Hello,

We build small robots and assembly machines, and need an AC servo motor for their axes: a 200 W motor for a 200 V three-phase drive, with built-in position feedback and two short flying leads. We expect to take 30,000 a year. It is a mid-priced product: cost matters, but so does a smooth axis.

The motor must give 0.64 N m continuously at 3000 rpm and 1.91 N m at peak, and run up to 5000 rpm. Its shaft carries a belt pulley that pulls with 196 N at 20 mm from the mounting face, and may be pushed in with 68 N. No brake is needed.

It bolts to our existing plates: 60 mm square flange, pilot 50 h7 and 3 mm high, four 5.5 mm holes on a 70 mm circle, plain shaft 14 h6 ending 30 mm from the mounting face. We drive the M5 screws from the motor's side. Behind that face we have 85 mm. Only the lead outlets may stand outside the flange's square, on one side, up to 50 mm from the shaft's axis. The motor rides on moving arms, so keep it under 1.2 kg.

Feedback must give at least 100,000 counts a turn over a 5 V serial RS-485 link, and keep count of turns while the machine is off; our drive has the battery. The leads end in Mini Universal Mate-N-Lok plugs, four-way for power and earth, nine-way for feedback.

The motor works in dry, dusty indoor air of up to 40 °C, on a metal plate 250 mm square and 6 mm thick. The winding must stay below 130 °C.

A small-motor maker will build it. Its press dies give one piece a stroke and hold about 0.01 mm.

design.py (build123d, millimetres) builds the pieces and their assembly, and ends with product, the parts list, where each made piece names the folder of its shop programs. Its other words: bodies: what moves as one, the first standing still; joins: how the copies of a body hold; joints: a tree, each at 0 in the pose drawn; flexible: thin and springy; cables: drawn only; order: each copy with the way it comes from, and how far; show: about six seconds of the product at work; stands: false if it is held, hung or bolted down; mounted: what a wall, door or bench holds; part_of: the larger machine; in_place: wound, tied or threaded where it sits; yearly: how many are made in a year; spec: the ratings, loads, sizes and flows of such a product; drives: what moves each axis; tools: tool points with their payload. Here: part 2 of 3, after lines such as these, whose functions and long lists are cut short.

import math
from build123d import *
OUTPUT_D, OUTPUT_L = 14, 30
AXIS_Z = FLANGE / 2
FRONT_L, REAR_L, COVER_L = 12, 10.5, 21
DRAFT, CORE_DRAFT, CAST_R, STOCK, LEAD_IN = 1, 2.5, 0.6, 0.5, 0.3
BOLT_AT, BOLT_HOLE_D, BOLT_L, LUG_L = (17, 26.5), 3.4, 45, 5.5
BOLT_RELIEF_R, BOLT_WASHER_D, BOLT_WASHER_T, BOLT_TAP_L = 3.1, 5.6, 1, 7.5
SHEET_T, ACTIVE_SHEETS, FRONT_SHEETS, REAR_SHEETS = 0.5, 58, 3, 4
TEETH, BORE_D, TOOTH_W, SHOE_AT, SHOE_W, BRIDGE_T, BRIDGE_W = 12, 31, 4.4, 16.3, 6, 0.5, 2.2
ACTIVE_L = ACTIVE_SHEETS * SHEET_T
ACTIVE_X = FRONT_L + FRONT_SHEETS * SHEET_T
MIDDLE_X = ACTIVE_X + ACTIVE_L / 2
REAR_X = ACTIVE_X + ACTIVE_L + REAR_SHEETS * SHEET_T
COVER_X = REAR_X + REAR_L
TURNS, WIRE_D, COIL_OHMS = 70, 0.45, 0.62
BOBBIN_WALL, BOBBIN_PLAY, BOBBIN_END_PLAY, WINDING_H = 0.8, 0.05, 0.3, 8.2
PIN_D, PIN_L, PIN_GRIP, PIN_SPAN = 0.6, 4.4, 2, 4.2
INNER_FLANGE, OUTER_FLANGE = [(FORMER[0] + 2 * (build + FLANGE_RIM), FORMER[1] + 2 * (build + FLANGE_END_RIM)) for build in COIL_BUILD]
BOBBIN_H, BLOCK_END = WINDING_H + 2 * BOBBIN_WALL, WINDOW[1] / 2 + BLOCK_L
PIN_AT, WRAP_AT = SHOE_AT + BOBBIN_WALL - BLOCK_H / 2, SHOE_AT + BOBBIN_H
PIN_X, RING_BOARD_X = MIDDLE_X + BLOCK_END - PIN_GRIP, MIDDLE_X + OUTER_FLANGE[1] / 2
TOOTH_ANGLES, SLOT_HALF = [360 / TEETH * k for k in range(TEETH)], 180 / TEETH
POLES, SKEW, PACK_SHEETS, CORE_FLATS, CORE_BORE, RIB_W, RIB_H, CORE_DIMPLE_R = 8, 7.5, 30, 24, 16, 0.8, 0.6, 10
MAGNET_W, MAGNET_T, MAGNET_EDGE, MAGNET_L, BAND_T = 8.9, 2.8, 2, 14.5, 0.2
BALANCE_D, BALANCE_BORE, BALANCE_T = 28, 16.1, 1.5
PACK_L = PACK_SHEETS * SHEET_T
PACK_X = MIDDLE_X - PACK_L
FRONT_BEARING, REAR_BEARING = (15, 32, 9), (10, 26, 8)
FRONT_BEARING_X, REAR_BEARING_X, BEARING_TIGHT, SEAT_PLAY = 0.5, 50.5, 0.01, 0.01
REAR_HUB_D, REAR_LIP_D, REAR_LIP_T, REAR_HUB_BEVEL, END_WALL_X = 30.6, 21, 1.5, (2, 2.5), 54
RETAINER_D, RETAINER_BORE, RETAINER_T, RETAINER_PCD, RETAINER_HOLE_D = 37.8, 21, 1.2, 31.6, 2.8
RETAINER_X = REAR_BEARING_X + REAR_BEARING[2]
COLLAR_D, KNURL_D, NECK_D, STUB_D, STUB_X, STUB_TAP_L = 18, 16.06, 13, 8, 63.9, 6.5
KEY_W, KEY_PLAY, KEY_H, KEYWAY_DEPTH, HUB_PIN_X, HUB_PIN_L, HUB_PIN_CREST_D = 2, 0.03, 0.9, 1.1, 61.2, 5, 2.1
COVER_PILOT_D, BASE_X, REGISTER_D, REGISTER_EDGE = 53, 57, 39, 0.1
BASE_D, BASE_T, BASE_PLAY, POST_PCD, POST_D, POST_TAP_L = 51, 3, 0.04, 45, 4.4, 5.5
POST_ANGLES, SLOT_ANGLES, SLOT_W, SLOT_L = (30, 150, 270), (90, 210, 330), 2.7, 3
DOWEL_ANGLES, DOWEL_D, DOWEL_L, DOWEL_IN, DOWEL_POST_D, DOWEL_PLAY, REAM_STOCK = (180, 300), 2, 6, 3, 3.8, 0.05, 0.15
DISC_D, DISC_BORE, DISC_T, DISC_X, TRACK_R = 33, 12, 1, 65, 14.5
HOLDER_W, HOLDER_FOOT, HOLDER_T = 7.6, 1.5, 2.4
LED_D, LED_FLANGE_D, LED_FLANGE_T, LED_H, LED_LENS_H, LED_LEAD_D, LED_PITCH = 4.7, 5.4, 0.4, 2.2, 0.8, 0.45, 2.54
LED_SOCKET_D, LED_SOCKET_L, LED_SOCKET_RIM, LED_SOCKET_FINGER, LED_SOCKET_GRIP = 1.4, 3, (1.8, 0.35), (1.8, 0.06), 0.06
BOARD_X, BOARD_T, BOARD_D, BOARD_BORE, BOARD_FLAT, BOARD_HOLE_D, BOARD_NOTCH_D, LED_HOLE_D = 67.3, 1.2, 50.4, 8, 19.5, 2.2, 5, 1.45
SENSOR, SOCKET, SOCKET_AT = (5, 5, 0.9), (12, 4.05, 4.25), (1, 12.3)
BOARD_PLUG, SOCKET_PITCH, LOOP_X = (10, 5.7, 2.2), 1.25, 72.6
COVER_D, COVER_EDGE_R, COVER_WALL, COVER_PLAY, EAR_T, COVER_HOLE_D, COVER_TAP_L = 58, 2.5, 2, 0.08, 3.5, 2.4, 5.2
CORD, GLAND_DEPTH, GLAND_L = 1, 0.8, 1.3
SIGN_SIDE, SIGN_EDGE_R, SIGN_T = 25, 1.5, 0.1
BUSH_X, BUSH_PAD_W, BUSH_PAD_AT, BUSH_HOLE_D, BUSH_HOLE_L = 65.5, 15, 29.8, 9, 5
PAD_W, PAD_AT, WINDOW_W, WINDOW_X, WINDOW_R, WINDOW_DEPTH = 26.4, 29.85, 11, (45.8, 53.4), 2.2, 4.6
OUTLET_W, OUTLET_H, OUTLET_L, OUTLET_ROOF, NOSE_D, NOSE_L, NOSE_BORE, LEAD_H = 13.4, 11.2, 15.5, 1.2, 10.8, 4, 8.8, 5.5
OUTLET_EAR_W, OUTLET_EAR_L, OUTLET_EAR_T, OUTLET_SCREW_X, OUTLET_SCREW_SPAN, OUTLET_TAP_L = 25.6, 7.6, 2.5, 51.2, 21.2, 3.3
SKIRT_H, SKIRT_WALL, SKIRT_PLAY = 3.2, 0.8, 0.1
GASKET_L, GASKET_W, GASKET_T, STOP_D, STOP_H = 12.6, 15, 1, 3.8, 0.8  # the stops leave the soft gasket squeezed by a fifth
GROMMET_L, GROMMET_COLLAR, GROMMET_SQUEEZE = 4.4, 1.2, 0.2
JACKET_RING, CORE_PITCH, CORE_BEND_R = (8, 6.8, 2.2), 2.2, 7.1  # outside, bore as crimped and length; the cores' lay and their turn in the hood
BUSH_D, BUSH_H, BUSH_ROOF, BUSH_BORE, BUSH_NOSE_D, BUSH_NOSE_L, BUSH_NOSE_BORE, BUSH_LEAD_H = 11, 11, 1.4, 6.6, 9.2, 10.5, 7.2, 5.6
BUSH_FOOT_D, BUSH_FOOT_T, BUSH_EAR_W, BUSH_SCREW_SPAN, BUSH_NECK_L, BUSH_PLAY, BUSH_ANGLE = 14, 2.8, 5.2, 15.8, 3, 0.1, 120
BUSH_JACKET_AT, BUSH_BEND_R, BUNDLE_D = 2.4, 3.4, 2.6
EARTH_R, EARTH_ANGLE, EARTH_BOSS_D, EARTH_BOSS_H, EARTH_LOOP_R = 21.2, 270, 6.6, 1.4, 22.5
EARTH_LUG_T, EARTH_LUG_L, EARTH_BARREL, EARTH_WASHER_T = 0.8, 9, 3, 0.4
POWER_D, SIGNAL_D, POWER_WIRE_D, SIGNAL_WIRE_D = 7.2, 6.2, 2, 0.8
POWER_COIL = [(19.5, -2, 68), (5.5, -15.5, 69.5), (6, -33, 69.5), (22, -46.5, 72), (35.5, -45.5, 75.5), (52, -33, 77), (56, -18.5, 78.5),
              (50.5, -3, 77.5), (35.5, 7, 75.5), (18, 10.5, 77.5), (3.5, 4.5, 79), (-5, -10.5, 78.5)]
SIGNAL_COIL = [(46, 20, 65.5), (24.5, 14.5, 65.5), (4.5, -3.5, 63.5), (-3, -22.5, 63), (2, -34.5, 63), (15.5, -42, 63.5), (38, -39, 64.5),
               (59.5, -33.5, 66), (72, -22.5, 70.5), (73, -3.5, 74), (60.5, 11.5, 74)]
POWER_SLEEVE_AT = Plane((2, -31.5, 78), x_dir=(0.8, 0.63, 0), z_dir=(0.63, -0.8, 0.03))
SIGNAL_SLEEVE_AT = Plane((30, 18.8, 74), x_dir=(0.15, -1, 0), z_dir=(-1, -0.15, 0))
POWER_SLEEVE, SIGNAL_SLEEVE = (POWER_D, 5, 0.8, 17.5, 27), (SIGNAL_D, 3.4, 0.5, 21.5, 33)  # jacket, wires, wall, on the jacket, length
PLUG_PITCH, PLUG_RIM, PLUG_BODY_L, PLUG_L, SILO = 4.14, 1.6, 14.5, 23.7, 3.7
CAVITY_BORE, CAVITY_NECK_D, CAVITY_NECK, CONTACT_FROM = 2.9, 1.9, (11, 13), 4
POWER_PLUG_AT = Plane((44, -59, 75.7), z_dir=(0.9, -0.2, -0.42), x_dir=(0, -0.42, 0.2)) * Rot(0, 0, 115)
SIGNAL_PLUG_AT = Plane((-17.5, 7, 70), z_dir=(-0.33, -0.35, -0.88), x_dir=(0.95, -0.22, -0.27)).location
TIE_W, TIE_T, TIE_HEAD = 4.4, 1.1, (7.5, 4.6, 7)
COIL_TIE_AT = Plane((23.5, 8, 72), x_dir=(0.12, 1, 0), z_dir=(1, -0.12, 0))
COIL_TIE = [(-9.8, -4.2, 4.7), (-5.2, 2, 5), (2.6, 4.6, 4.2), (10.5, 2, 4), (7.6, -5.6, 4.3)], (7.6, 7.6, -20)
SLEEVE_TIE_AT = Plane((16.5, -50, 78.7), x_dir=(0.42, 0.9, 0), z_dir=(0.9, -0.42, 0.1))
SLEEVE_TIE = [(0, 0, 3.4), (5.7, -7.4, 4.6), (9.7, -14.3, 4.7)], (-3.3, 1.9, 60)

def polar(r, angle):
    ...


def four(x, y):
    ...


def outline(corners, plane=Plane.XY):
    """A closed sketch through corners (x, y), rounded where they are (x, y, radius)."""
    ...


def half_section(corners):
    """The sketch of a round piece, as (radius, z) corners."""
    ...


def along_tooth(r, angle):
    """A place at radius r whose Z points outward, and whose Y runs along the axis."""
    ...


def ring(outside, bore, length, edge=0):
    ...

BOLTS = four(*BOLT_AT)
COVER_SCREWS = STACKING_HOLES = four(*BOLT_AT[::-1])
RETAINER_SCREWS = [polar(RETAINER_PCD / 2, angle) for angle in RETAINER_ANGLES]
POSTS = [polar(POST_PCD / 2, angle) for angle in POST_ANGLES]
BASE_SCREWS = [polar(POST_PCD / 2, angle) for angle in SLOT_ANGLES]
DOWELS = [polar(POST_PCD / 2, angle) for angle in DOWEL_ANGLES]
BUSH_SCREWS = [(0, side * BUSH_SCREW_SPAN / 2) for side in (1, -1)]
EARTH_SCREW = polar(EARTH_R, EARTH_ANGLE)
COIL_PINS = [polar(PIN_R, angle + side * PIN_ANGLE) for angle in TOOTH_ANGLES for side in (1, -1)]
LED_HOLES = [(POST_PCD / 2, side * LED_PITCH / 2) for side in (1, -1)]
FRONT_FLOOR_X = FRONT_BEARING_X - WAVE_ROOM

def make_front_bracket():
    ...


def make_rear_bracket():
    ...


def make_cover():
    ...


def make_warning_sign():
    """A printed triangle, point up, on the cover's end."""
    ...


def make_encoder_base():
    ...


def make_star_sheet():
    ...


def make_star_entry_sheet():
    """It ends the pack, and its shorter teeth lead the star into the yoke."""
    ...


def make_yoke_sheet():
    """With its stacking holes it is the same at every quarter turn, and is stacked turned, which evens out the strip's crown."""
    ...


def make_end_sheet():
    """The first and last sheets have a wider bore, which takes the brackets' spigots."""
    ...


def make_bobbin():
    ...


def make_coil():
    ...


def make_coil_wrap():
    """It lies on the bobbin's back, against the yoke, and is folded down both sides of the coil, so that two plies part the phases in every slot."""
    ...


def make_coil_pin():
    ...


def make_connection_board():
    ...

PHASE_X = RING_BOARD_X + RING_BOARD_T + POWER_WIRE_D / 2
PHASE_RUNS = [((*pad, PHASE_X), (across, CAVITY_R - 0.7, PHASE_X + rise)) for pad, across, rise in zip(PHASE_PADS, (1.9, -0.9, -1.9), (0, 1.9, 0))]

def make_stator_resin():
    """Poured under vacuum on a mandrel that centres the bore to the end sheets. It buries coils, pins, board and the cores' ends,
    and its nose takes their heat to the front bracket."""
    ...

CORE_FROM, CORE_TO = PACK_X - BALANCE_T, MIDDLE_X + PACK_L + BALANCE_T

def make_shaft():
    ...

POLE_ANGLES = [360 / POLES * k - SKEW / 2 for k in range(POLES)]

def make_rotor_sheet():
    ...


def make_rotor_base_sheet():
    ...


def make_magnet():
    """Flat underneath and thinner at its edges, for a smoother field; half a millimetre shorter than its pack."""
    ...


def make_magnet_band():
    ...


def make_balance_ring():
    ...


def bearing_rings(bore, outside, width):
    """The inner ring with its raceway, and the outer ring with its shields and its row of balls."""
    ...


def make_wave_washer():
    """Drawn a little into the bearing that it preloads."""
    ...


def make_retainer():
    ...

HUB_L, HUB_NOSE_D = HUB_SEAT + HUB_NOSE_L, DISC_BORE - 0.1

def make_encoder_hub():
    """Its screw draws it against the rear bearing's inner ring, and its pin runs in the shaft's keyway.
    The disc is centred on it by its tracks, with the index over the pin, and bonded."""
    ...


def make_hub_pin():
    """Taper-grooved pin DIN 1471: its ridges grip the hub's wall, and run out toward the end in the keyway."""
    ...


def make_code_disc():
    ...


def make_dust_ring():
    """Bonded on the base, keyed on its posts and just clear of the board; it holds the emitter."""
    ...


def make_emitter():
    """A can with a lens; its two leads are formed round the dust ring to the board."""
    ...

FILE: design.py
def make_emitter_socket():
    """It stands in the board with its funnel underneath; its four spring fingers are drawn a little into the lead."""
    (rim, under), body, grip, (long, thick) = LED_SOCKET_RIM, LED_SOCKET_D / 2, (LED_LEAD_D - LED_SOCKET_GRIP) / 2, LED_SOCKET_FINGER
    bore = body - 0.2
    with BuildPart() as socket:
        revolve(half_section([(bore, 0), (bore + thick, 0), (grip + thick, long - 0.3), (grip + thick, long), (grip, long), (grip, long - 0.3)]), Axis.Z)
        with PolarLocations(0, 2, angular_range=180):
            Box(rim, 2 * thick, 2 * long, mode=Mode.SUBTRACT)
        revolve(half_section([(body, -under), (rim / 2, -under), (rim / 2, 0), (body, 0), (body, LED_SOCKET_L), (bore, LED_SOCKET_L), (bore, 0)]), Axis.Z)
    return socket.part


def board_face():
    """Round, with a flat for the lead and notches through which the base's screws are reached for phasing."""
    with BuildSketch() as face:
        Circle(BOARD_D / 2)
        with Locations((0, BOARD_FLAT)):
            Rectangle(BOARD_D, BOARD_D, align=(Align.CENTER, Align.MIN), mode=Mode.SUBTRACT)
        for angle in SLOT_ANGLES[1:]:
            with Locations(polar(POST_PCD / 2 + 2, angle)):
                SlotCenterToCenter(4, BOARD_NOTCH_D, rotation=angle, mode=Mode.SUBTRACT)
        Circle(BOARD_BORE / 2, mode=Mode.SUBTRACT)
    return face.sketch


def make_encoder_board():
    with BuildPart() as board:
        extrude(board_face(), amount=BOARD_T)
        with Locations(*POSTS):
            Hole(BOARD_HOLE_D / 2)
        with Locations(*LED_HOLES):
            Hole(LED_HOLE_D / 2)
        with Locations(*DOWELS):
            Hole((DOWEL_D + DOWEL_PLAY) / 2)
    return board.part


def make_photo_sensor():
    with BuildPart() as chip:
        Box(*SENSOR, align=(Align.CENTER, Align.CENTER, Align.MAX))
    return chip.part


PLUG_IN, PLUG_PLAY, PLUG_FLOOR, LATCH_W, LATCH_T, LATCH_GAP, LATCH_BARB, LATCH_AT = 3, 0.05, 0.4, 4, 0.4, 0.6, 0.35, 1.8
LATCH_H = BOARD_PLUG[2] + LATCH_GAP + LATCH_T


def make_board_socket():
    """JST GH, 7 ways, open toward +Y. The way for the latch keys its plug, and the barb springs into the window in its roof."""
    mouth, standing = SOCKET[1] / 2, (Align.CENTER, Align.CENTER, Align.MIN)
    with BuildPart() as socket:
        Box(*SOCKET, align=standing)
        with Locations((0, mouth, PLUG_FLOOR)):
            Box(BOARD_PLUG[0] + 2 * PLUG_PLAY, 2 * PLUG_IN, BOARD_PLUG[2] + PLUG_PLAY, align=standing, mode=Mode.SUBTRACT)
            Box(LATCH_W + 2 * PLUG_PLAY, 2 * PLUG_IN, LATCH_H + PLUG_PLAY, align=standing, mode=Mode.SUBTRACT)
        with Locations((0, mouth - PLUG_IN, PLUG_FLOOR)):
            Box(LATCH_W + 2 * PLUG_PLAY, LATCH_AT + PLUG_PLAY, SOCKET[2], align=(Align.CENTER, Align.MIN, Align.MIN), mode=Mode.SUBTRACT)
    return socket.part


def make_board_plug():
    """Its latch is rooted at its nose, and is pressed down at its tail to let go."""
    wide, long, high = BOARD_PLUG
    with BuildPart() as plug:
        Box(wide, long, high, align=(Align.CENTER, Align.MIN, Align.MIN))
        extrude(outline([(0, high), (LATCH_T, high), (LATCH_T, high + LATCH_GAP), (long, high + LATCH_GAP), (long, LATCH_H), (LATCH_AT, LATCH_H),
                         (LATCH_AT, LATCH_H + LATCH_BARB), (LATCH_AT - 1, LATCH_H), (0, LATCH_H)], Plane.YZ), amount=LATCH_W / 2, both=True)
    return plug.part


def o_ring(bore):
    with BuildPart() as seal:
        Torus((bore + CORD) / 2, CORD / 2)
    return seal.part


# Leads

SKIRT = (WINDOW_X[1] - WINDOW_X[0] - 2 * SKIRT_PLAY, WINDOW_W - 2 * SKIRT_PLAY)
SKIRT_AT = sum(WINDOW_X) / 2 - COVER_X
OUTLET_SCREWS = [(OUTLET_SCREW_X - COVER_X, side * OUTLET_SCREW_SPAN / 2) for side in (1, -1)]
NOSE_X, TURN_X = COVER_X - OUTLET_L - NOSE_L, PHASE_X + CORE_PITCH / 2
JACKET_X = TURN_X - CORE_BEND_R
JACKET_RING_X = (NOSE_X + GROMMET_L + JACKET_X - JACKET_RING[2]) / 2


def outlet_bore():
    """The hood's bore for the grommet."""
    with BuildPart() as bore:
        with BuildSketch(Plane.YZ.offset(-OUTLET_L - NOSE_L)):
            with Locations((0, LEAD_H)):
                Circle(NOSE_BORE / 2)
        extrude(amount=NOSE_L + OUTLET_L + SKIRT_AT, taper=0.6)
    return bore.part


def outlet_pocket():
    """Room in the hood for the wires to turn down."""
    with BuildPart() as pocket:
        with BuildSketch(Plane.XY.offset(-SKIRT_H)):
            with Locations((SKIRT_AT, 0)):
                RectangleRounded(SKIRT[0] - 2 * SKIRT_WALL, SKIRT[1] - 2 * SKIRT_WALL, WINDOW_R - SKIRT_WALL)
        extrude(amount=SKIRT_H + OUTLET_H - OUTLET_ROOF, taper=0.6)
    return pocket.part


def make_power_outlet():
    """A hood over the bracket's window. Its origin is under the middle of its rear edge; the nose points to -X."""
    with BuildPart() as hood:
        with BuildSketch():
            RectangleRounded(OUTLET_L, OUTLET_W, 0.8, align=(Align.MAX, Align.CENTER))
        extrude(amount=OUTLET_H, taper=DRAFT)
        fillet(hood.edges().group_by(Axis.Z)[-1], 0.5)
        with BuildSketch():
            RectangleRounded(OUTLET_EAR_L, OUTLET_EAR_W, 2.5, align=(Align.MAX, Align.CENTER))
        extrude(amount=OUTLET_EAR_T, taper=DRAFT)
        with BuildSketch():
            with Locations(*OUTLET_SCREWS):
                Circle(STOP_D / 2)
        extrude(amount=-STOP_H)
        # Stiffening rib round the rear end
        with BuildSketch():
            Rectangle(1.2, OUTLET_W + 4, align=(Align.MAX, Align.CENTER))
        extrude(amount=OUTLET_H - 0.6, taper=DRAFT)
        with BuildSketch(Plane.YZ.offset(0.5 - OUTLET_L)):
            with Locations((0, LEAD_H)):
                Circle(NOSE_D / 2)
        extrude(amount=-NOSE_L - 0.5, taper=DRAFT)
        # The skirt lines the bracket's window and locates the hood
        with BuildSketch():
            with Locations((SKIRT_AT, 0)):
                RectangleRounded(*SKIRT, WINDOW_R)
        extrude(amount=-SKIRT_H, taper=0.5)
        add(outlet_bore(), mode=Mode.SUBTRACT)
        add(outlet_pocket(), mode=Mode.SUBTRACT)
        with Locations(*OUTLET_SCREWS):
            Hole(COVER_HOLE_D / 2)
    return hood.part


def make_outlet_resin():
    """Poured into the upturned hood against the grommet. It locks in the jacket's crimped ring and the turn of the four cores, and so takes a pull or twist on the lead"""
    jacket, level = JACKET_X - COVER_X, LEAD_H - CORE_BEND_R
    with BuildPart() as resin:
        add(outlet_bore())
        add(outlet_pocket())
        split(bisect_by=Plane.YZ.offset(NOSE_X + GROMMET_L - COVER_X))
        split(bisect_by=Plane.XY.offset(level))
        with Locations(Plane((jacket, 0, LEAD_H), z_dir=(-1, 0, 0))):
            Cylinder(POWER_D / 2, OUTLET_L, align=(Align.CENTER, Align.CENTER, Align.MIN), mode=Mode.SUBTRACT)
        with Locations(Plane((JACKET_RING_X - COVER_X, 0, LEAD_H), z_dir=(1, 0, 0))):
            add(ring(*JACKET_RING), mode=Mode.SUBTRACT)
        with BuildSketch(Plane.XY.offset(level)):
            with Locations((TURN_X - COVER_X, 0)), GridLocations(CORE_PITCH, CORE_PITCH, 2, 2):
                Circle(POWER_WIRE_D / 2)
        revolve(axis=Axis((jacket, 0, level), (0, -1, 0)), revolution_arc=90, mode=Mode.SUBTRACT)
    return resin.part


def gasket_corners():
    """The outline and the opening of the gasket that lies round the hood's skirt, and reaches over the window's open end onto the stack."""
    return ([((x - GASKET_L) / 2, y / 2, 1) for x, y in four(GASKET_L, GASKET_W)],
            [(SKIRT_AT + x / 2, y / 2, WINDOW_R) for x, y in four(WINDOW_X[1] - WINDOW_X[0], WINDOW_W)])


def make_outlet_gasket():
    rim, opening = gasket_corners()
    with BuildPart() as gasket:
        extrude(outline(rim), amount=GASKET_T)
        extrude(outline(opening), amount=GASKET_T, mode=Mode.SUBTRACT)
    return gasket.part


def make_grommet():
    """Squeezed by a fifth between the outlet's nose and the jacket; it eases the lead's bend and dams the resin."""
    bore, outside = POWER_D / 2, NOSE_BORE / 2 + GROMMET_SQUEEZE
    with BuildPart() as grommet:
        revolve(half_section([(bore, -GROMMET_COLLAR), (NOSE_D / 2 - 0.2, -GROMMET_COLLAR, 0.8), (NOSE_D / 2 - 0.2, 0), (outside, 0),
                              (outside - 0.05, GROMMET_L - 1), (outside - 0.3, GROMMET_L), (bore, GROMMET_L)]), Axis.Z)
    return grommet.part


def bush_well():
    """The upright bore of the encoder's bush."""
    with BuildPart() as well:
        with BuildSketch(Plane.XY.offset(-BUSH_NECK_L)):
            Circle(BUSH_BORE / 2)
        extrude(amount=BUSH_NECK_L + BUSH_H - BUSH_ROOF, taper=0.6)
    return well.part


def bush_bore():
    """Its bore for the jacket."""
    with BuildPart() as bore:
        with BuildSketch(Plane.YZ.offset(BUSH_NOSE_L)):
            with Locations((0, BUSH_LEAD_H)):
                Circle(BUSH_NOSE_BORE / 2)
        extrude(amount=-BUSH_NOSE_L, taper=0.6)
    return bore.part


def make_encoder_bush():
    """A stiff elbow that two screws clamp on the cover, over an O-ring round its neck. Its nose points to +X"""
    neck = (BUSH_HOLE_D - BUSH_PLAY) / 2
    with BuildPart() as bush:
        with BuildSketch():
            Circle(BUSH_D / 2)
        extrude(amount=BUSH_H, taper=DRAFT)
        fillet(bush.edges().group_by(Axis.Z)[-1], 0.6)
        with BuildSketch():
            Circle(BUSH_FOOT_D / 2)
            SlotCenterToCenter(BUSH_SCREW_SPAN, BUSH_EAR_W, rotation=90)
        extrude(amount=BUSH_FOOT_T)
        with BuildSketch(Plane.YZ):
            with Locations((0, BUSH_LEAD_H)):
                Circle(BUSH_NOSE_D / 2)
        extrude(amount=BUSH_NOSE_L, taper=0.6)
        revolve(half_section([(0, 0), (neck, 0), (neck, LEAD_IN - BUSH_NECK_L), (neck - LEAD_IN, -BUSH_NECK_L), (0, -BUSH_NECK_L)]), Axis.Z)
        add(ring(2 * (neck + GLAND_L), 2 * neck, GLAND_DEPTH), mode=Mode.SUBTRACT)
        add(bush_well(), mode=Mode.SUBTRACT)
        add(bush_bore(), mode=Mode.SUBTRACT)
        with Locations(*BUSH_SCREWS):
            Hole(COVER_HOLE_D / 2)
    return bush.part


def make_bush_resin():
    """It fills the elbow, bonds the jacket over the nose's length and buries the wires' turn, so that no pull reaches the board; the wires' room is one bore"""
    level = BUSH_LEAD_H - BUSH_BEND_R
    with BuildPart() as resin:
        add(bush_well())
        add(bush_bore())
        split(bisect_by=Plane.XY)
        with Locations(Plane((BUSH_JACKET_AT, 0, BUSH_LEAD_H), z_dir=(1, 0, 0))):
            Cylinder(SIGNAL_D / 2, BUSH_NOSE_L, align=(Align.CENTER, Align.CENTER, Align.MIN), mode=Mode.SUBTRACT)
        with BuildSketch(Plane.XY.offset(level)) as bundle:
            with Locations((BUSH_JACKET_AT - BUSH_BEND_R, 0)):
                Circle(BUNDLE_D / 2)
        revolve(bundle.sketch, Axis((BUSH_JACKET_AT, 0, level), (0, 1, 0)), 90, mode=Mode.SUBTRACT)
        extrude(bundle.sketch, amount=-level, mode=Mode.SUBTRACT)
    return resin.part


def make_earth_lug():
    with BuildPart() as lug:
        with BuildSketch():
            Circle(2.75)
            Rectangle(EARTH_LUG_L - 4, 3, align=(Align.MIN, Align.CENTER))
            Circle(1.6, mode=Mode.SUBTRACT)
        extrude(amount=EARTH_LUG_T)
        with BuildSketch(Plane.YZ.offset(EARTH_LUG_L)):
            with Locations((0, EARTH_BARREL / 2)):
                Circle(EARTH_BARREL / 2)
                Circle(POWER_WIRE_D / 2, mode=Mode.SUBTRACT)
        extrude(amount=-4.5)
    return lug.part


def cavities(rows):
    return [((i - (rows - 1) / 2) * PLUG_PITCH, (j - (rows - 1) / 2) * PLUG_PITCH) for j in range(rows) for i in range(rows)]


def plug(rows):
    """The wires go in at z = 0. Chamfered silos key it, and the latch is on +Y."""
    side = rows * PLUG_PITCH + PLUG_RIM
    with BuildPart() as housing:
        with BuildSketch():
            RectangleRounded(side, side, 0.5)
        extrude(amount=PLUG_BODY_L)
        with BuildSketch() as silos:
            with Locations(*cavities(rows)):
                Rectangle(SILO, SILO)
            chamfer([v for face in silos.faces()[::2] for v in face.vertices().group_by(Axis.Y)[0]], 0.8)
        extrude(amount=PLUG_L)
        chamfer(housing.edges().group_by(Axis.Z)[-1], 0.2)
        arm = side / 2 + 1.3
        extrude(outline([(arm + 0.9, 5.5), (arm + 2, 5.5), (arm + 1.2, 12), (arm + 1.2, 19), (arm + 0.6, 20.5), (arm - 0.9, 18.6), (arm, 18.4), (arm, 13),
                         (side / 2, 13), (side / 2, 11.5), (arm, 11.5)], Plane.YZ), amount=2.2, both=True)
        with Locations(*cavities(rows)):
            Hole(CAVITY_NECK_D / 2)
            Cylinder(CAVITY_BORE / 2, CAVITY_NECK[0], align=(Align.CENTER, Align.CENTER, Align.MIN), mode=Mode.SUBTRACT)
        with Locations(*[(x, y, CAVITY_NECK[1]) for x, y in cavities(rows)]):
            Cylinder(CAVITY_BORE / 2, PLUG_L, align=(Align.CENTER, Align.CENTER, Align.MIN), mode=Mode.SUBTRACT)
    return housing.part


def make_power_plug():
    return plug(2)


def make_encoder_plug():
    return plug(3)


def make_contact():
    """Crimp barrel, stop, lances and pin."""
    stop, lance = CAVITY_NECK
    with BuildPart() as contact:
        revolve(half_section([(1, CONTACT_FROM), (1.3, CONTACT_FROM), (1.3, stop), (CAVITY_NECK_D / 2 - 0.05, stop), (CAVITY_NECK_D / 2 - 0.05, lance), (1.25, lance),
                              (0.65, lance + 2.5), (0.65, PLUG_L - 2, 0.5), (0, PLUG_L - 2), (0, CONTACT_FROM + 2), (1, CONTACT_FROM + 2)]), Axis.Z)
    return contact.part


def sleeve(jacket, wires, wall, on_jacket, length):
    inside = [(jacket / 2, 0), (jacket / 2, on_jacket), (wires / 2, on_jacket + 3), (wires / 2, length)]
    with BuildPart() as tube:
        revolve(half_section([*[(r + wall, z) for r, z in inside], *inside[::-1]]), Axis.Z)
    return tube.part


def make_power_sleeve():
    return sleeve(*POWER_SLEEVE)


def make_encoder_sleeve():
    return sleeve(*SIGNAL_SLEEVE)


def taut_loop(strands, thickness):
    """The outline of a band drawn round the strands, which are listed clockwise."""
    tangents = []
    for (x0, y0, r0), (x1, y1, r1) in zip(strands, [*strands[1:], strands[0]]):
        tangents.append(math.degrees(math.atan2(y1 - y0, x1 - x0) + math.acos((r0 - r1) / math.hypot(x1 - x0, y1 - y0))))
    with BuildSketch() as loop:
        with BuildLine():
            arcs = [CenterArc((x, y), r + thickness, before, -((before - after) % 360)) for (x, y, r), before, after in zip(strands, [tangents[-1], *tangents], tangents)]
            for first, second in zip(arcs, [*arcs[1:], arcs[0]]):
                Line(first @ 1, second @ 0)
        make_face()
    return loop.sketch


def tie(strands, head):
    x, y, angle = head
    with BuildPart() as band:
        with Locations(Location((x, y, 0), angle)):
            Box(*TIE_HEAD, align=(Align.CENTER, Align.MIN, Align.CENTER))
        fillet(band.edges(), 1)
        with Locations(Location((x, y, 0), angle)):
            Box(TIE_T, TIE_HEAD[1] + 1.2, TIE_W, align=(Align.CENTER, Align.MIN, Align.CENTER))
        extrude(taut_loop(strands, TIE_T), amount=TIE_W / 2, both=True)
        extrude(taut_loop(strands, 0), amount=TIE_W, both=True, mode=Mode.SUBTRACT)
    return band.part


def make_coil_tie():
    return tie(*COIL_TIE)


def make_sleeve_tie():
    return tie(*SLEEVE_TIE)


# Standard screws, and the places of the pieces


def cap_screw(d, length):
    """ISO 4762"""
    with BuildPart() as screw:
        revolve(half_section([(0, -length), (d / 2 - 0.36, -length), (d / 2, 0.36 - length), (d / 2, 0), (2.75, 0), (2.75, d - 0.3), (2.5, d), (0, d)]), Axis.Z)
        with BuildSketch(Plane.XY.offset(d)):
            RegularPolygon(1.25, 6, major_radius=False)
        extrude(amount=-0.55 * d, mode=Mode.SUBTRACT)
    return screw.part


def button_screw(length):
    """ISO 7380, M3"""
    with BuildPart() as screw:
        revolve(half_section([(0, -length), (1.15, -length), (1.5, 0.36 - length), (1.5, 0), (2.85, 0), (2.85, 0.3), (2.2, 1.65, 2), (0, 1.65)]), Axis.Z)
        with BuildSketch(Plane.XY.offset(1.65)):
            RegularPolygon(1, 6, major_radius=False)
        extrude(amount=-1.1, mode=Mode.SUBTRACT)
    return screw.part


def dowel(d, length):
    """ISO 2338"""
    with BuildPart() as pin:
        Cylinder(d / 2, length, align=(Align.CENTER, Align.CENTER, Align.MIN))
        chamfer(pin.edges().filter_by(GeomType.CIRCLE), 0.2)
    return pin.part


def pan_screw(d, length):
    """ISO 7045"""
    head, high = {2: (4, 1.6), 2.5: (5, 2.1)}[d]
    with BuildPart() as screw:
        revolve(half_section([(0, -length), (0.38 * d, -length), (d / 2, 0.12 * d - length), (d / 2, 0), (head / 2, 0), (head / 2, high, 0.55 * high), (0, high)]), Axis.Z)
        with BuildSketch(Plane.XY.offset(high)):
            Rectangle(d, d / 4)
            Rectangle(d / 4, d)
        extrude(amount=-0.6 * high, mode=Mode.SUBTRACT)
    return screw.part


def on_axis(x, angle=0, at=(0, 0)):
    """The place of a piece whose Z runs along the motor, at station x."""
    return Plane((x, at[0], AXIS_Z + at[1]), x_dir=(0, 1, 0), z_dir=(1, 0, 0)) * Rot(0, 0, angle)


def on_tooth(r, angle):
    """The place of a piece whose Z runs out along a tooth."""
    return on_axis(MIDDLE_X) * along_tooth(r, angle)


def point(place, *local):
    return (place * Pos(*local)).position


def way(place, *local):
    return point(place, *local) - place.position


def cable(d, finish, points):
    """A cable whose first and last legs are straight, and which runs in one smooth line through the points between."""
    points = [Vector(p) for p in points]
    first, last = (points[1] - points[0]).normalized(), (points[-1] - points[-2]).normalized()
    line = Edge.make_spline(points[1:-1], tangents=[first, last], scale=False)
    count = math.ceil(line.length / max(2 * d, 4))
    stations = [(points[0], first), *[(line @ (k / count), line % (k / count)) for k in range(count + 1)], (points[-1], last)]
    return {"d": d, "finish": finish, "through": [["stator", [round(v, 2) for v in at], [round(v, 3) for v in along]] for at, along in stations]}


OUTLET_AT = Location((COVER_X, 0, AXIS_Z + PAD_AT + STOP_H))
LEAD_Z = OUTLET_AT.position.Z + LEAD_H
BUSH_AT = Location((BUSH_X, 0, AXIS_Z + BUSH_PAD_AT), BUSH_ANGLE)
EARTH_AT = on_axis(END_WALL_X - EARTH_BOSS_H, EARTH_ANGLE + 105, EARTH_SCREW) * Rot(180, 0, 0)
BOARD_SOCKET_AT = on_axis(BOARD_X + BOARD_T, 90, SOCKET_AT)
BOARD_PLUG_AT = BOARD_SOCKET_AT * Pos(0, SOCKET[1] / 2 - PLUG_IN, PLUG_FLOOR)
PACKS_AT = [on_axis(PACK_X), on_axis(MIDDLE_X + PACK_L) * Rot(180, 0, 0)]
MAGNETS_AT = [pack * Rot(0, 0, angle) * Pos(CORE_FLATS / 2, 0, (PACK_L - MAGNET_L) / 2) for pack in PACKS_AT for angle in POLE_ANGLES]
SIGNAL_WAYS = (0, 1, 2, 3, 5, 6, 7)

if __name__ == "__main__":
    yoke_sheet, end_sheet, star_sheet, rotor_sheet = make_yoke_sheet(), make_end_sheet(), make_star_sheet(), make_rotor_sheet()
    bobbin, coil, coil_wrap, coil_pin = make_bobbin(), make_coil(), make_coil_wrap(), make_coil_pin()
    rotor_base_sheet, magnet, balance_ring = make_rotor_base_sheet(), make_magnet(), make_balance_ring()
    contact, emitter_socket, board_dowel = make_contact(), make_emitter_socket(), dowel(DOWEL_D, DOWEL_L)
    front_inner, front_outer = bearing_rings(*FRONT_BEARING)
    rear_inner, rear_outer = bearing_rings(*REAR_BEARING)
    bolt, bolt_washer = cap_screw(3, BOLT_L), ring(BOLT_WASHER_D, 3.1, BOLT_WASHER_T)
    retainer_screw, short_screw, long_screw = pan_screw(2.5, 6), pan_screw(2, 6), pan_screw(2, 8)
    sheets = [ACTIVE_X + SHEET_T * k for k in range(ACTIVE_SHEETS)]
    end_sheets = [FRONT_L + SHEET_T * k for k in range(FRONT_SHEETS)] + [ACTIVE_X + ACTIVE_L + SHEET_T * k for k in range(REAR_SHEETS)]
    assembly = Compound(children=[
        on_axis(0) * make_front_bracket(),  # Front bracket-1
        *[on_axis(x) * yoke_sheet for x in sheets],  # Yoke sheet
        *[on_axis(x) * end_sheet for x in end_sheets],  # End sheet
        *[on_axis(x) * star_sheet for x in sheets[:-1]],  # Star sheet
        on_axis(sheets[-1]) * make_star_entry_sheet(),  # Star entry sheet-1
        *[on_tooth(SHOE_AT, angle) * bobbin for angle in TOOTH_ANGLES],  # Bobbin
        *[on_tooth(SHOE_AT + BOBBIN_WALL, angle) * coil for angle in TOOTH_ANGLES],  # Coil
        *[on_tooth(WRAP_AT, angle) * coil_wrap for angle in TOOTH_ANGLES],  # Coil wrap
        *[on_axis(PIN_X, 0, at) * coil_pin for at in COIL_PINS],  # Coil pin
        on_axis(RING_BOARD_X) * make_connection_board(),  # Connection board-1
        on_axis(0) * make_stator_resin(),  # Stator resin-1
        on_axis(REAR_X) * make_rear_bracket(),  # Rear bracket-1
        *[on_axis(REAR_X + LUG_L, 0, at) * bolt_washer for at in BOLTS],  # Spring washer
        *[on_axis(REAR_X + LUG_L + BOLT_WASHER_T, 0, at) * bolt for at in BOLTS],  # Through bolt
        on_axis(0) * make_shaft(),  # Shaft-1
        *[pack * Pos(0, 0, SHEET_T * k) * rotor_sheet for pack in PACKS_AT for k in range(PACK_SHEETS - 1)],  # Rotor sheet
        *[pack * Pos(0, 0, PACK_L - SHEET_T) * rotor_base_sheet for pack in PACKS_AT],  # Rotor base sheet
        *[place * magnet for place in MAGNETS_AT],  # Magnet
        on_axis(PACK_X) * make_magnet_band(),  # Magnet band-1
        *[on_axis(x) * balance_ring for x in (CORE_FROM, CORE_TO - BALANCE_T)],  # Balance ring
        on_axis(FRONT_FLOOR_X) * make_wave_washer(),  # Wave washer-1
        on_axis(FRONT_BEARING_X) * front_inner,  # Front bearing inner-1
        on_axis(FRONT_BEARING_X) * front_outer,  # Front bearing outer-1
        on_axis(REAR_BEARING_X) * rear_inner,  # Rear bearing inner-1
        on_axis(REAR_BEARING_X) * rear_outer,  # Rear bearing outer-1
        on_axis(RETAINER_X) * make_retainer(),  # Retainer-1
        *[on_axis(RETAINER_X + RETAINER_T, 0, at) * retainer_screw for at in RETAINER_SCREWS],  # Retainer screw
        on_axis(BASE_X) * make_encoder_base(),  # Encoder base-1
        *[on_axis(BASE_X + BASE_T, 0, at) * short_screw for at in BASE_SCREWS],  # Base screw
        *[on_axis(BOARD_X - DOWEL_IN, 0, at) * board_dowel for at in DOWELS],  # Board dowel
        on_axis(BASE_X + BASE_T) * make_dust_ring(),  # Dust ring-1
        on_axis(BASE_X + BASE_T + HOLDER_FOOT, 0, (TRACK_R, 0)) * make_emitter(),  # Emitter-1
        on_axis(RETAINER_X) * make_encoder_hub(),  # Encoder hub-1
        on_axis(HUB_PIN_X) * along_tooth(STUB_D / 2 - KEY_H, 0) * make_hub_pin(),  # Hub pin-1
        on_axis(DISC_X) * make_code_disc(),  # Code disc-1
        on_axis(RETAINER_X + HUB_L) * button_screw(8),  # Hub screw-1
        on_axis(BOARD_X) * make_encoder_board(),  # Encoder board-1
        on_axis(BOARD_X, 0, (TRACK_R, 0)) * make_photo_sensor(),  # Photo sensor-1
        *[on_axis(BOARD_X, 0, at) * emitter_socket for at in LED_HOLES],  # Emitter socket
        BOARD_SOCKET_AT * make_board_socket(),  # Board socket-1
        BOARD_PLUG_AT * make_board_plug(),  # Board plug-1
        *[on_axis(BOARD_X + BOARD_T, 0, at) * short_screw for at in POSTS],  # Board screw
        on_axis(COVER_X + GLAND_L / 2) * o_ring(COVER_PILOT_D),  # Cover seal-1
        on_axis(COVER_X) * make_cover(),  # Cover-1
        on_axis(COVER_X + COVER_L) * make_warning_sign(),  # Warning sign-1
        *[on_axis(COVER_X + EAR_T, 0, at) * long_screw for at in COVER_SCREWS],  # Cover screw
        BUSH_AT * make_encoder_bush(),  # Encoder bush-1
        BUSH_AT * make_bush_resin(),  # Bush resin-1
        BUSH_AT * Pos(0, 0, GLAND_DEPTH / 2) * o_ring(BUSH_HOLE_D),  # Bush seal-1
        *[BUSH_AT * Pos(*at, BUSH_FOOT_T) * short_screw for at in BUSH_SCREWS],  # Bush screw
        OUTLET_AT * Pos(0, 0, -STOP_H) * make_outlet_gasket(),  # Outlet gasket-1
        OUTLET_AT * make_power_outlet(),  # Power outlet-1
        on_axis(NOSE_X, 0, (0, LEAD_Z - AXIS_Z)) * make_grommet(),  # Grommet-1
        on_axis(JACKET_RING_X, 0, (0, LEAD_Z - AXIS_Z)) * ring(*JACKET_RING),  # Jacket ring-1
        OUTLET_AT * make_outlet_resin(),  # Outlet resin-1
        *[OUTLET_AT * Pos(*at, OUTLET_EAR_T) * short_screw for at in OUTLET_SCREWS],  # Outlet screw
        EARTH_AT * make_earth_lug(),  # Earth lug-1
        EARTH_AT * Pos(0, 0, EARTH_LUG_T) * ring(6, 3.2, EARTH_WASHER_T),  # Earth washer-1
        EARTH_AT * Pos(0, 0, EARTH_LUG_T + EARTH_WASHER_T) * button_screw(5),  # Earth screw-1
        POWER_SLEEVE_AT.location * make_power_sleeve(),  # Power sleeve-1
        SIGNAL_SLEEVE_AT.location * make_encoder_sleeve(),  # Encoder sleeve-1
        POWER_PLUG_AT * make_power_plug(),  # Power plug-1
        SIGNAL_PLUG_AT * make_encoder_plug(),  # Encoder plug-1
        *[POWER_PLUG_AT * Pos(*at) * contact for at in cavities(2)],  # Power contact
        *[SIGNAL_PLUG_AT * Pos(*cavities(3)[k]) * contact for k in SIGNAL_WAYS],  # Encoder contact
        COIL_TIE_AT.location * make_coil_tie(),  # Coil tie-1
        SLEEVE_TIE_AT.location * make_sleeve_tie(),  # Sleeve tie-1
    ])


def copies(name, count, first=1):
    return [f"{name}-{k}" for k in range(first, first + count)]


def stacked(names, join):
    return [[a, b, join] for a, b in zip(names, names[1:])]


def steps(names, direction, travel):
    return [{"put": [name], "from": list(direction), "travel": travel} for name in names]


def made(folder, material, finish):
    return {"folder": folder, "material": material, "finish": finish}


REAR, FRONT, ABOVE = [1, 0, 0], [-1, 0, 0], [0, 0, 1]
STAR, MAGNETS = [*copies("Star sheet", ACTIVE_SHEETS - 1), "Star entry sheet-1"], copies("Magnet", 2 * POLES)
PACKS = [[*copies("Rotor sheet", PACK_SHEETS - 1, 1 + k * (PACK_SHEETS - 1)), f"Rotor base sheet-{k + 1}"] for k in range(2)]
ROTOR_CORE = PACKS[0] + PACKS[1]
YOKE = copies("End sheet", FRONT_SHEETS) + copies("Yoke sheet", ACTIVE_SHEETS) + copies("End sheet", REAR_SHEETS, FRONT_SHEETS + 1)
BOBBINS, COILS, WRAPS, PINS = copies("Bobbin", TEETH), copies("Coil", TEETH), copies("Coil wrap", TEETH), copies("Coil pin", 2 * TEETH)
POWER_CONTACTS, SIGNAL_CONTACTS = copies("Power contact", 4), copies("Encoder contact", len(SIGNAL_WAYS))
OUTWARD = [[0, *polar(1, angle)] for angle in TOOTH_ANGLES]
POWER_SLEEVE_END, SIGNAL_SLEEVE_END = POWER_SLEEVE_AT.offset(POWER_SLEEVE[3]).location, SIGNAL_SLEEVE_AT.offset(SIGNAL_SLEEVE[3]).location


def power_wires():
    """U red, V white, W black and earth green-yellow: from the board and the lug to the jacket, and from the jacket to the plug.
    The earth core lies in a spare half turn, so that the rear bracket can lie beside the stator while the lug is screwed in, and so that it is the last to be pulled."""
    colours = ("red plastic", "white plastic", "black plastic", "#6aa83c plastic")
    starts = [[point(on_axis(0), *at) for at in run] for run in PHASE_RUNS]
    loop = [point(on_axis(TURN_X + CORE_PITCH / 2, angle), EARTH_LOOP_R, 0, 0) for angle in range(EARTH_ANGLE - 315, 61, 15)]
    starts.append([*[point(EARTH_AT, x, 0, EARTH_BARREL / 2) for x in (EARTH_LUG_L - 2, EARTH_LUG_L)], *loop, (TURN_X + CORE_PITCH / 2, 3.6, AXIS_Z + 23.6)])
    in_jacket = [(across * CORE_PITCH / 2, up * CORE_PITCH / 2) for across, up in ((1, -1), (-1, 1), (-1, -1), (1, 1))]
    in_sleeve = ((-1.35, 0.45), (0.45, 1.35), (1.35, -0.45), (-0.45, -1.35))
    sags = ((-1.5, -3, 1.5), (-1, -2, 1.8), (0.5, -0.5, -3.8), (0.5, 1, -2))
    wires = []
    for colour, start, (across, up), lay, cavity, sag in zip(colours, starts, in_jacket, in_sleeve, (1, 0, 3, 2), sags):
        turn = [(JACKET_X + x, across, LEAD_Z - CORE_BEND_R + z) for x, z in (polar(CORE_BEND_R + up, angle) for angle in (0, 30, 60, 90))]
        wires.append(cable(POWER_WIRE_D, colour, [*start, *turn, (JACKET_X - 1, across, LEAD_Z + up)]))
        free, mouth = point(POWER_SLEEVE_END, *lay, POWER_SLEEVE[4] - POWER_SLEEVE[3]), POWER_PLUG_AT * Pos(*cavities(2)[cavity])
        wires.append(cable(POWER_WIRE_D, colour, [point(POWER_SLEEVE_END, *lay, 0), free, (free + mouth.position) / 2 + sag, mouth.position, point(mouth, 0, 0, CONTACT_FROM + 2)]))
    return wires

def signal_wires():
    """Ways 1 to 7 of the board's socket: 5 V red, 0 V black, data blue and dark blue, battery brown and dark brown, and the screen's drain. Way 1 is the uppermost.
    They lie in one flat turn behind the board, so that the cover can be laid aside while the plug goes in or out."""
    wires = []
    colours = ("red plastic", "black plastic", "#27508c plastic", "#1c2a48 plastic", "#7a4a30 plastic", "#3c2a22 plastic", "#404040 plastic")
    bundle = [polar(1.05 * SIGNAL_WIRE_D, BUSH_ANGLE + angle) for angle in (0, 60, -60, 120, -120, 180)]
    bundle.insert(3, (0, 0))
    tail = SIGNAL_SLEEVE[4] - SIGNAL_SLEEVE[3]
    for k, (colour, (x, y), cavity) in enumerate(zip(colours, bundle, SIGNAL_WAYS)):
        across = (3 - k) * SOCKET_PITCH
        plugged = [point(BOARD_PLUG_AT, across, BOARD_PLUG[1] + out, BOARD_PLUG[2] / 2) for out in (-1, 0)]
        loop = [point(on_axis(LOOP_X, angle, (plugged[1].Y, 0)), SOCKET_AT[1] + across, 0, 0) for angle in range(135, 361, 45)]
        rising = [point(on_axis(LOOP_X - 0.4), 7.5 + 0.7 * across, 12, 0), point(on_axis(LOOP_X - 2.4), 5.5 + 0.65 * across, 20.2, 0)]
        turn = [point(BUSH_AT, BUSH_JACKET_AT - back, x, BUSH_LEAD_H - BUSH_BEND_R + up)
                for back, up in [(BUSH_BEND_R - y, -BUSH_NECK_L - 2), (BUSH_BEND_R - y, -2), *[polar(BUSH_BEND_R - y, angle) for angle in (0, 45, 90)]]]
        wires.append(cable(SIGNAL_WIRE_D, colour, [*plugged, *loop, *rising, *turn, point(BUSH_AT, BUSH_JACKET_AT + 1, x, BUSH_LEAD_H - y)]))
        at = cavities(3)[cavity]
        wires.append(cable(SIGNAL_WIRE_D, colour, [point(SIGNAL_SLEEVE_END, x, y, 0), point(SIGNAL_SLEEVE_END, x, y, tail), point(SIGNAL_PLUG_AT, 0.6 * at[0] + 2, 0.6 * at[1], -6),
                                                   point(SIGNAL_PLUG_AT, *at, 0), point(SIGNAL_PLUG_AT, *at, CONTACT_FROM + 2)]))
    return wires


def coil_ends():
    """Each coil's start and finish run over the bobbin's block to its two pins; the resin is poured round them."""
    wrapped = (BLOCK_END + OUTER_FLANGE[1] / 2) / 2
    run = ((INNER_FLANGE[1] / 2 - 1, BOBBIN_WALL + WIRE_D), (BLOCK_END - 0.3, BOBBIN_WALL + WIRE_D), (wrapped, BOBBIN_WALL - 0.2), (wrapped, PIN_AT - SHOE_AT))
    return [cable(WIRE_D, "copper", [point(on_tooth(SHOE_AT, angle), side * PIN_SPAN / 2, y, z) for y, z in run]) for angle in TOOTH_ANGLES for side in (1, -1)]


product = {
    "name": "AC servo motor, 60 mm flange, 200 W",
    "yearly": 30000,
    "pieces": {
        "Front bracket": made("front_bracket", "aluminium A380", "aluminium"),
        "Rear bracket": made("rear_bracket", "aluminium A380", "aluminium"),
        "Cover": made("cover", "aluminium A380", "aluminium"),
        "Encoder base": made("encoder_base", "aluminium A380", "aluminium"),
        "Yoke sheet": made("yoke_sheet", "electrical steel M400-50A", "black paint"),
        "End sheet": made("end_sheet", "electrical steel M400-50A", "black paint"),
        "Star sheet": made("star_sheet", "electrical steel M400-50A", "steel"),
        "Star entry sheet": made("star_entry_sheet", "electrical steel M400-50A", "steel"),
        "Rotor sheet": made("rotor_sheet", "electrical steel M400-50A", "steel"),
        "Rotor base sheet": made("rotor_base_sheet", "electrical steel M400-50A", "steel"),
        "Bobbin": made("bobbin", "PBT-GF30 V0", "white plastic"),
        # The wrap is class F slot film, polyester faced with aramid paper
        "Coil wrap": {**made("coil_wrap", "PET", "#e8dcb4 plastic"), "flexible": True},
        "Connection board": made("connection_board", "FR4", "green plastic"),
        "Shaft": made("shaft", "steel C45", "steel"),
        "Balance ring": made("balance_ring", "brass C260", "brass"),
        "Retainer": made("retainer", "stainless spring steel 301", "steel"),
        "Encoder hub": made("encoder_hub", "aluminium 6061-T6", "aluminium"),
        "Dust ring": made("dust_ring", "PC V0", "black plastic"),
        "Encoder board": made("encoder_board", "FR4", "green plastic"),
        "Power outlet": made("power_outlet", "PBT-GF30 V0", "black plastic"),
        "Outlet gasket": made("outlet_gasket", "rubber NBR", "black rubber"),
        "Grommet": made("grommet", "rubber NBR", "black rubber"),
        "Encoder bush": made("encoder_bush", "PBT-GF30 V0", "black plastic"),
        "Coil": {"bought": f"enamelled copper wire {WIRE_D} mm, grade 2, class F, {TURNS} turns, 1.7 A", "material": "copper", "finish": "copper", "grams": 8.3},
        "Coil pin": {"bought": f"terminal pin {PIN_D} x {PIN_L}, tinned bronze", "material": "phosphor bronze", "finish": "tin", "grams": 0.01},
        "Stator resin": {"bought": "filled epoxy potting resin, class F, 1.2 W/mK", "material": "resin", "finish": "black plastic", "grams": 18},
        "Outlet resin": {"bought": "filled epoxy potting resin, class F, 1.2 W/mK", "material": "resin", "finish": "black plastic", "grams": 1.2},
        "Bush resin": {"bought": "filled epoxy potting resin, class F, 1.2 W/mK", "material": "resin", "finish": "black plastic", "grams": 0.6},
        "Jacket ring": {"bought": "crimp ferrule for a 7 mm cable", "material": "brass C260", "finish": "tin", "grams": 0.25},
        "Magnet": {"bought": f"NdFeB arc magnet N48SH {MAGNET_W} x {MAGNET_T} x {MAGNET_L}, nickel plated", "material": "NdFeB", "finish": "nickel", "grams": 2.5},
        "Magnet band": {"bought": "aramid roving in epoxy", "material": "aramid cord", "finish": "#c8a832 plastic", "grams": 0.7, "flexible": True},
        # The bearings are shielded and greased for life, and have the C3 clearance that their tight seats on the shaft call for
        "Front bearing inner": {"bought": "ball bearing 6002-2Z/C3, 15 x 32 x 9", "material": "bearing steel 100Cr6", "finish": "steel"},
        "Front bearing outer": {"bought": "ball bearing 6002-2Z/C3, 15 x 32 x 9", "material": "bearing steel 100Cr6", "finish": "steel"},
        "Rear bearing inner": {"bought": "ball bearing 6000-2Z/C3, 10 x 26 x 8", "material": "bearing steel 100Cr6", "finish": "steel"},
        "Rear bearing outer": {"bought": "ball bearing 6000-2Z/C3, 10 x 26 x 8", "material": "bearing steel 100Cr6", "finish": "steel"},
        "Wave washer": {"bought": "wave washer for a 32 mm bearing, 0.3 thick, free height 2.5, 35 N at 1.2", "material": "spring steel", "finish": "blackened steel", "grams": 0.6, "flexible": True},
        "Through bolt": {"bought": f"ISO4762 M3x{BOLT_L}", "finish": "zinc steel"},
        "Spring washer": {"bought": "spring washer DIN 7980 for M3", "material": "spring steel", "finish": "zinc steel", "grams": 0.1},
        "Retainer screw": {"bought": "ISO7045 M2.5x6"},
        "Base screw": {"bought": "ISO7045 M2x6"},
        "Board screw": {"bought": "ISO7045 M2x6"},
        "Cover screw": {"bought": "ISO7045 M2x8"},
        "Outlet screw": {"bought": "ISO7045 M2x6"},
        "Bush screw": {"bought": "ISO7045 M2x6"},
        # The hub screw's low head turns inside the board's bore, under the spare turn of the wires
        "Hub screw": {"bought": "ISO7380 M3x8"},
        "Hub pin": {"bought": f"grooved pin DIN 1471 {KEY_W} x {HUB_PIN_L}", "material": "free-cutting steel 11SMnPb30", "finish": "steel"},
        "Board dowel": {"bought": f"ISO2338 {DOWEL_D}x{DOWEL_L}"},
        "Earth screw": {"bought": "ISO7380 M3x5", "finish": "zinc steel"},
        "Earth washer": {"bought": "toothed washer DIN 6797 for M3", "material": "spring steel", "finish": "zinc steel", "grams": 0.06},
        "Earth lug": {"bought": "crimp ring terminal M3, 0.5 mm2", "material": "copper", "finish": "tin", "grams": 0.4},
        "Cover seal": {"bought": f"ORING {COVER_PILOT_D}x{CORD}", "material": "rubber NBR"},
        "Bush seal": {"bought": f"ORING {BUSH_HOLE_D}x{CORD}", "material": "rubber NBR"},
        "Warning sign": {"bought": f"self-adhesive polyester label, hot-surface sign ISO 7010 W017, side {SIGN_SIDE}, to 120 C", "material": "PET", "finish": "#f2c21a plastic", "grams": 0.04},
        "Code disc": {"bought": "chromium-on-glass code disc 33 x 12 x 1, 2048 lines, index and absolute tracks", "material": "glass", "finish": "clear", "grams": 1.9},
        "Emitter": {"bought": "infrared LED 850 nm 20 mA, TO-46 with lens, to 125 C", "material": "steel", "finish": "nickel", "grams": 0.3},
        "Emitter socket": {"bought": "pin receptacle with a four-finger spring clip for a 0.45 lead, open end, 1 A", "material": "brass C360", "finish": "gold", "grams": 0.03},
        "Photo sensor": {"bought": "photodiode array with amplifiers, 3.3 V 10 mA, optical QFN 5 x 5, to 125 C", "material": "glass", "finish": "#30343c plastic", "grams": 0.1},
        "Board socket": {"bought": "JST SM07B-GHS-TB socket, 7 ways, 1 A, to 105 C", "material": "PA6-GF30", "finish": "#e8e0c8 plastic", "grams": 0.25},
        "Board plug": {"bought": "JST GHR-07V-S latching plug, 7 ways, 1 A, to 105 C", "material": "PBT-GF30", "finish": "white plastic", "grams": 0.15},
        "Power plug": {"bought": "Mini Universal Mate-N-Lok plug, 4 ways, 600 V 9 A", "material": "PA6", "finish": "#efe8d8 plastic", "grams": 1.3},
        "Encoder plug": {"bought": "Mini Universal Mate-N-Lok plug, 9 ways", "material": "PA6", "finish": "#efe8d8 plastic", "grams": 2.6},
        "Power contact": {"bought": "Mini Universal Mate-N-Lok crimp pin, 0.5 mm2, 9 A", "material": "brass C260", "finish": "tin", "grams": 0.15},
        "Encoder contact": {"bought": "Mini Universal Mate-N-Lok crimp pin, 0.08 mm2", "material": "brass C260", "finish": "gold", "grams": 0.15},
        "Power sleeve": {"bought": "heat-shrink sleeve 12/4", "material": "LDPE", "finish": "#303032 plastic", "grams": 0.5, "flexible": True},
        "Encoder sleeve": {"bought": "heat-shrink sleeve 9/3", "material": "LDPE", "finish": "#303032 plastic", "grams": 0.2, "flexible": True},
        "Coil tie": {"bought": "cable tie 4.4 x 150", "material": "PA6", "finish": "#e6e6e2 plastic", "grams": 0.7, "flexible": True},
        "Sleeve tie": {"bought": "cable tie 4.4 x 150", "material": "PA6", "finish": "#e6e6e2 plastic", "grams": 0.6, "flexible": True},
    },
    "bodies": {
        "stator": ["Front bracket-1"],
        "rotor": ["Shaft-1", *ROTOR_CORE, *MAGNETS, "Magnet band-1", *copies("Balance ring", 2), "Front bearing inner-1", "Rear bearing inner-1", "Encoder hub-1", "Hub pin-1", "Code disc-1", "Hub screw-1"],
    },
    "joins": [
        # Laser seams in the four corner reliefs hold the yoke together and earth each of its sheets; the sheets of star and rotor are interlocked in their dies
        *stacked(YOKE, "weld"), *stacked(STAR, "press"), *stacked(PACKS[0], "press"), *stacked(PACKS[1], "press"),
        # The star is 0.04 larger than the yoke's notches, which are 0.04 wider than it when they go on at 150 C; lamination dies hold 0.01
        *[[name, f"Yoke sheet-{k}", "press"] for k, name in enumerate(STAR[:-1], 1)],
        # The resin sets the winding on the stack, and a film of heat-conducting silicone beds its nose in the front bracket
        *[[name, "Stator resin-1", "glue"] for name in (*BOBBINS, *WRAPS, STAR[0], "Connection board-1", "Front bracket-1")],
        *[[wire, former, "linked"] for wire, former in zip(COILS, BOBBINS)],
        *[[BOBBINS[k // 2], name, "overmould"] for k, name in enumerate(PINS)],
        *[[name, "Connection board-1", "solder"] for name in PINS],
        # The packs are pressed on the shaft's knurl, with their keys in its keyway; the end rings are bonded on with the magnets
        *[[name, "Shaft-1", "press"] for name in (*ROTOR_CORE, "Front bearing inner-1", "Rear bearing inner-1")],
        *[[name, pack[0], "glue"] for name, pack in zip(copies("Balance ring", 2), PACKS)],
        # Each magnet is bonded to all the sheets under it, and the band is wound over all magnets
        *[[name, PACKS[k // POLES][sheet], "glue"] for k, name in enumerate(MAGNETS) for sheet in (2, -3)],
        ["Magnet band-1", "Magnet-1", "tie"],
        ["Code disc-1", "Encoder hub-1", "glue"],
        ["Hub pin-1", "Encoder hub-1", "press"],
        *[[name, "Encoder base-1", "press"] for name in copies("Board dowel", 2)],
        ["Emitter-1", "Dust ring-1", "glue"],
        ["Dust ring-1", "Encoder base-1", "glue"],
        *[[name, "Encoder board-1", "solder"] for name in (*copies("Emitter socket", 2), "Photo sensor-1", "Board socket-1")],
        *[["Emitter-1", name, "clamp"] for name in copies("Emitter socket", 2)],
        # The sleeves are shrunk on their jackets, and the ties go round the coiled leads as well
        ["Sleeve tie-1", "Power sleeve-1", "tie"],
        ["Coil tie-1", "Encoder sleeve-1", "tie"],
        ["Board plug-1", "Board socket-1", "snap"],
        *[[name, "Outlet resin-1", "glue"] for name in ("Power outlet-1", "Grommet-1", "Jacket ring-1")],
        ["Bush resin-1", "Encoder bush-1", "glue"],
        ["Warning sign-1", "Cover-1", "glue"],
        *[[name, "Power plug-1", "snap"] for name in POWER_CONTACTS],
        *[[name, "Encoder plug-1", "snap"] for name in SIGNAL_CONTACTS],
    ],
    "joints": [{"name": "shaft", "type": "hinge", "on": "stator", "moves": "rotor", "at": [0, 0, AXIS_Z], "axis": REAR}],
    # With hot magnets the winding gives 0.71 N m at 1.7 A and 2.0 at 5.1 A, of which about 0.03 is lost to iron and bearings.
    # 3000 rpm rated and 5000 at most, where the back EMF is about 127 V between lines.
    # At 1.7 A (10.7 A/mm2, 2.5 ohm a phase) the copper loses 22 W cold and 29 W hot, and the motor 39 W in all. On a plate of 250 x 250 x 6 in air of 40 C
    # the brackets and the encoder reach 80 to 90 C, and the potted winding about 105 C.
    "drives": [{"joint": "shaft", "by": ["Coil-1", "Magnet-1"], "rated": 0.64, "peak": 1.91, "speed": 30000, "brake": False}],
    "tools": [{"on": "Shaft-1", "at": [-OUTPUT_L, 0, AXIS_Z], "payload_kg": 20}],
    # Three-phase rail: 200 V, 1.7 A rated and 5.1 A peak, from the machine's servo drive through the power plug, the power lead and the connection board to the coils.
    # Earth: from the power plug to the lug in the rear bracket, and on through the bare faces and screws to stack, front bracket and cover.
    # 5 V rail: 70 mA, and 100 while it sends, from the drive through the encoder plug and lead to the encoder board, which feeds emitter and sensor and answers over RS-485.
    # 3.6 V rail: from the drive's battery, through the same lead; it keeps the count of turns.
    # The drive has the fuses and the overload trip, and the machine's stop circuit cuts it; the motor has no brake.
    "cables": [
        cable(POWER_D, "#262628 rubber", [(JACKET_X, 0, LEAD_Z), (NOSE_X - GROMMET_COLLAR, 0, LEAD_Z), *POWER_COIL, POWER_SLEEVE_AT.origin, POWER_SLEEVE_END.position]),
        cable(SIGNAL_D, "#262628 rubber", [point(BUSH_AT, BUSH_JACKET_AT, 0, BUSH_LEAD_H), point(BUSH_AT, BUSH_NOSE_L, 0, BUSH_LEAD_H), *SIGNAL_COIL, SIGNAL_SLEEVE_AT.origin, SIGNAL_SLEEVE_END.position]),
        *power_wires(), *signal_wires(), *coil_ends(),
    ],
    # The M2, M2.5 and hub screws come with a thread-locking patch, which also seals their holes. Each lead is potted in its outlet before its plugs go on.
    "order": [
        {"group": "yoke", "steps": [{"put": [YOKE[0]]}, *steps(YOKE[1:], REAR, 5)]},
        *[{"group": f"pole {k + 1}", "steps": [{"put": [BOBBINS[k]]}, {"put": PINS[2 * k:2 * k + 2], "from": REAR, "travel": 6}, {"put": [COILS[k]], "in_place": "wound"},
                                               *steps([WRAPS[k]], FRONT, 40)]} for k in range(TEETH)],
        # The lead's cores go first into the nose and out at the skirt; the jacket follows with its ring crimped on, and stops in the hood
        {"group": "outlet", "steps": [{"put": ["Power outlet-1"]}, *steps(["Jacket ring-1", "Grommet-1"], FRONT, 12), {"put": ["Outlet resin-1"], "in_place": "poured"},
                                      *steps(["Outlet gasket-1"], [0, 0, -1], 5)]},
        {"group": "winding", "steps": [
            {"put": [STAR[0]]}, *steps(STAR[1:], REAR, 5),
            *[{"put": [f"@pole {k + 1}"], "from": OUTWARD[k], "travel": 15} for k in range(TEETH)],
            {"put": ["@yoke"], "from": REAR, "travel": 45},
            # The three phase cores are soldered into the bare board; board and outlet then go on together, and the stator is tested and potted
            {"put": ["Connection board-1", "@outlet"], "from": REAR, "travel": 12},
            {"put": ["Stator resin-1"], "in_place": "poured"}]},
        *[{"group": f"pack {k + 1}", "steps": [{"put": [pack[0]]}, *steps(pack[1:], direction, 5)]} for k, (pack, direction) in enumerate(zip(PACKS, (REAR, FRONT)))],
        {"group": "shaft", "steps": [
            {"put": ["Shaft-1"]}, *steps(["Balance ring-1", "@pack 1", "@pack 2"], REAR, 55),
            *[{"put": [name], "from": list(way(place, 1, 0, 0)), "travel": 6} for name, place in zip(MAGNETS, MAGNETS_AT)],
            *steps(["Balance ring-2"], REAR, 25),
            {"put": ["Magnet band-1"], "in_place": "wound"},
            {"put": ["Front bearing inner-1", "Front bearing outer-1"], "from": FRONT, "travel": 42}]},
        # The lug is screwed in while the bracket lies beside the stator, on the earth core's spare length
        {"group": "rear end", "steps": [{"put": ["Rear bracket-1"]}, *steps(["Earth lug-1", "Earth washer-1", "Earth screw-1"], FRONT, 16)]},
        {"group": "base", "steps": [{"put": ["Encoder base-1"]}, {"put": copies("Board dowel", 2), "from": REAR, "travel": 5}]},
        {"group": "light", "steps": [{"put": ["Dust ring-1"]}, *steps(["Emitter-1"], FRONT, 12)]},
        {"group": "disc", "steps": [{"put": ["Encoder hub-1"]}, *steps(["Hub pin-1"], OUTWARD[0], 5), *steps(["Code disc-1"], REAR, 5)]},
        # All is soldered and washed before the board comes near the disc
        {"group": "board", "steps": [{"put": ["Encoder board-1"]}, {"put": ["Photo sensor-1", *copies("Emitter socket", 2)], "from": FRONT, "travel": 4}, *steps(["Board socket-1"], REAR, 5)]},
        {"group": "elbow", "steps": [{"put": ["Encoder bush-1"]}, {"put": ["Bush resin-1"], "in_place": "poured"}, *steps(["Bush seal-1"], [0, 0, -1], 5)]},
        # The wires pass the cover's hole before their contacts snap into the board's plug
        {"group": "lid", "steps": [{"put": ["Cover-1"]}, *steps(["@elbow"], ABOVE, 8), {"put": copies("Bush screw", 2), "from": ABOVE, "travel": 16},
                                   *steps(["Warning sign-1"], REAR, 5)]},
        {"put": ["Front bracket-1"]},
        *steps(["Wave washer-1"], REAR, 16),
        *steps(["@shaft", "@winding"], REAR, 60),
        # The bracket's open window passes the outlet's skirt and the wires in it
        *steps(["@rear end"], REAR, 25),
        {"put": copies("Spring washer", 4), "from": REAR, "travel": 10},
        {"put": copies("Through bolt", 4), "from": REAR, "travel": 55},
        {"put": copies("Outlet screw", 2), "from": ABOVE, "travel": 18},
        {"put": ["Rear bearing inner-1", "Rear bearing outer-1"], "from": REAR, "travel": 16},
        *steps(["Retainer-1"], REAR, 10),
        {"put": copies("Retainer screw", 3), "from": REAR, "travel": 12},
        *steps(["@base"], REAR, 10),
        {"put": copies("Base screw", 3), "from": REAR, "travel": 15},
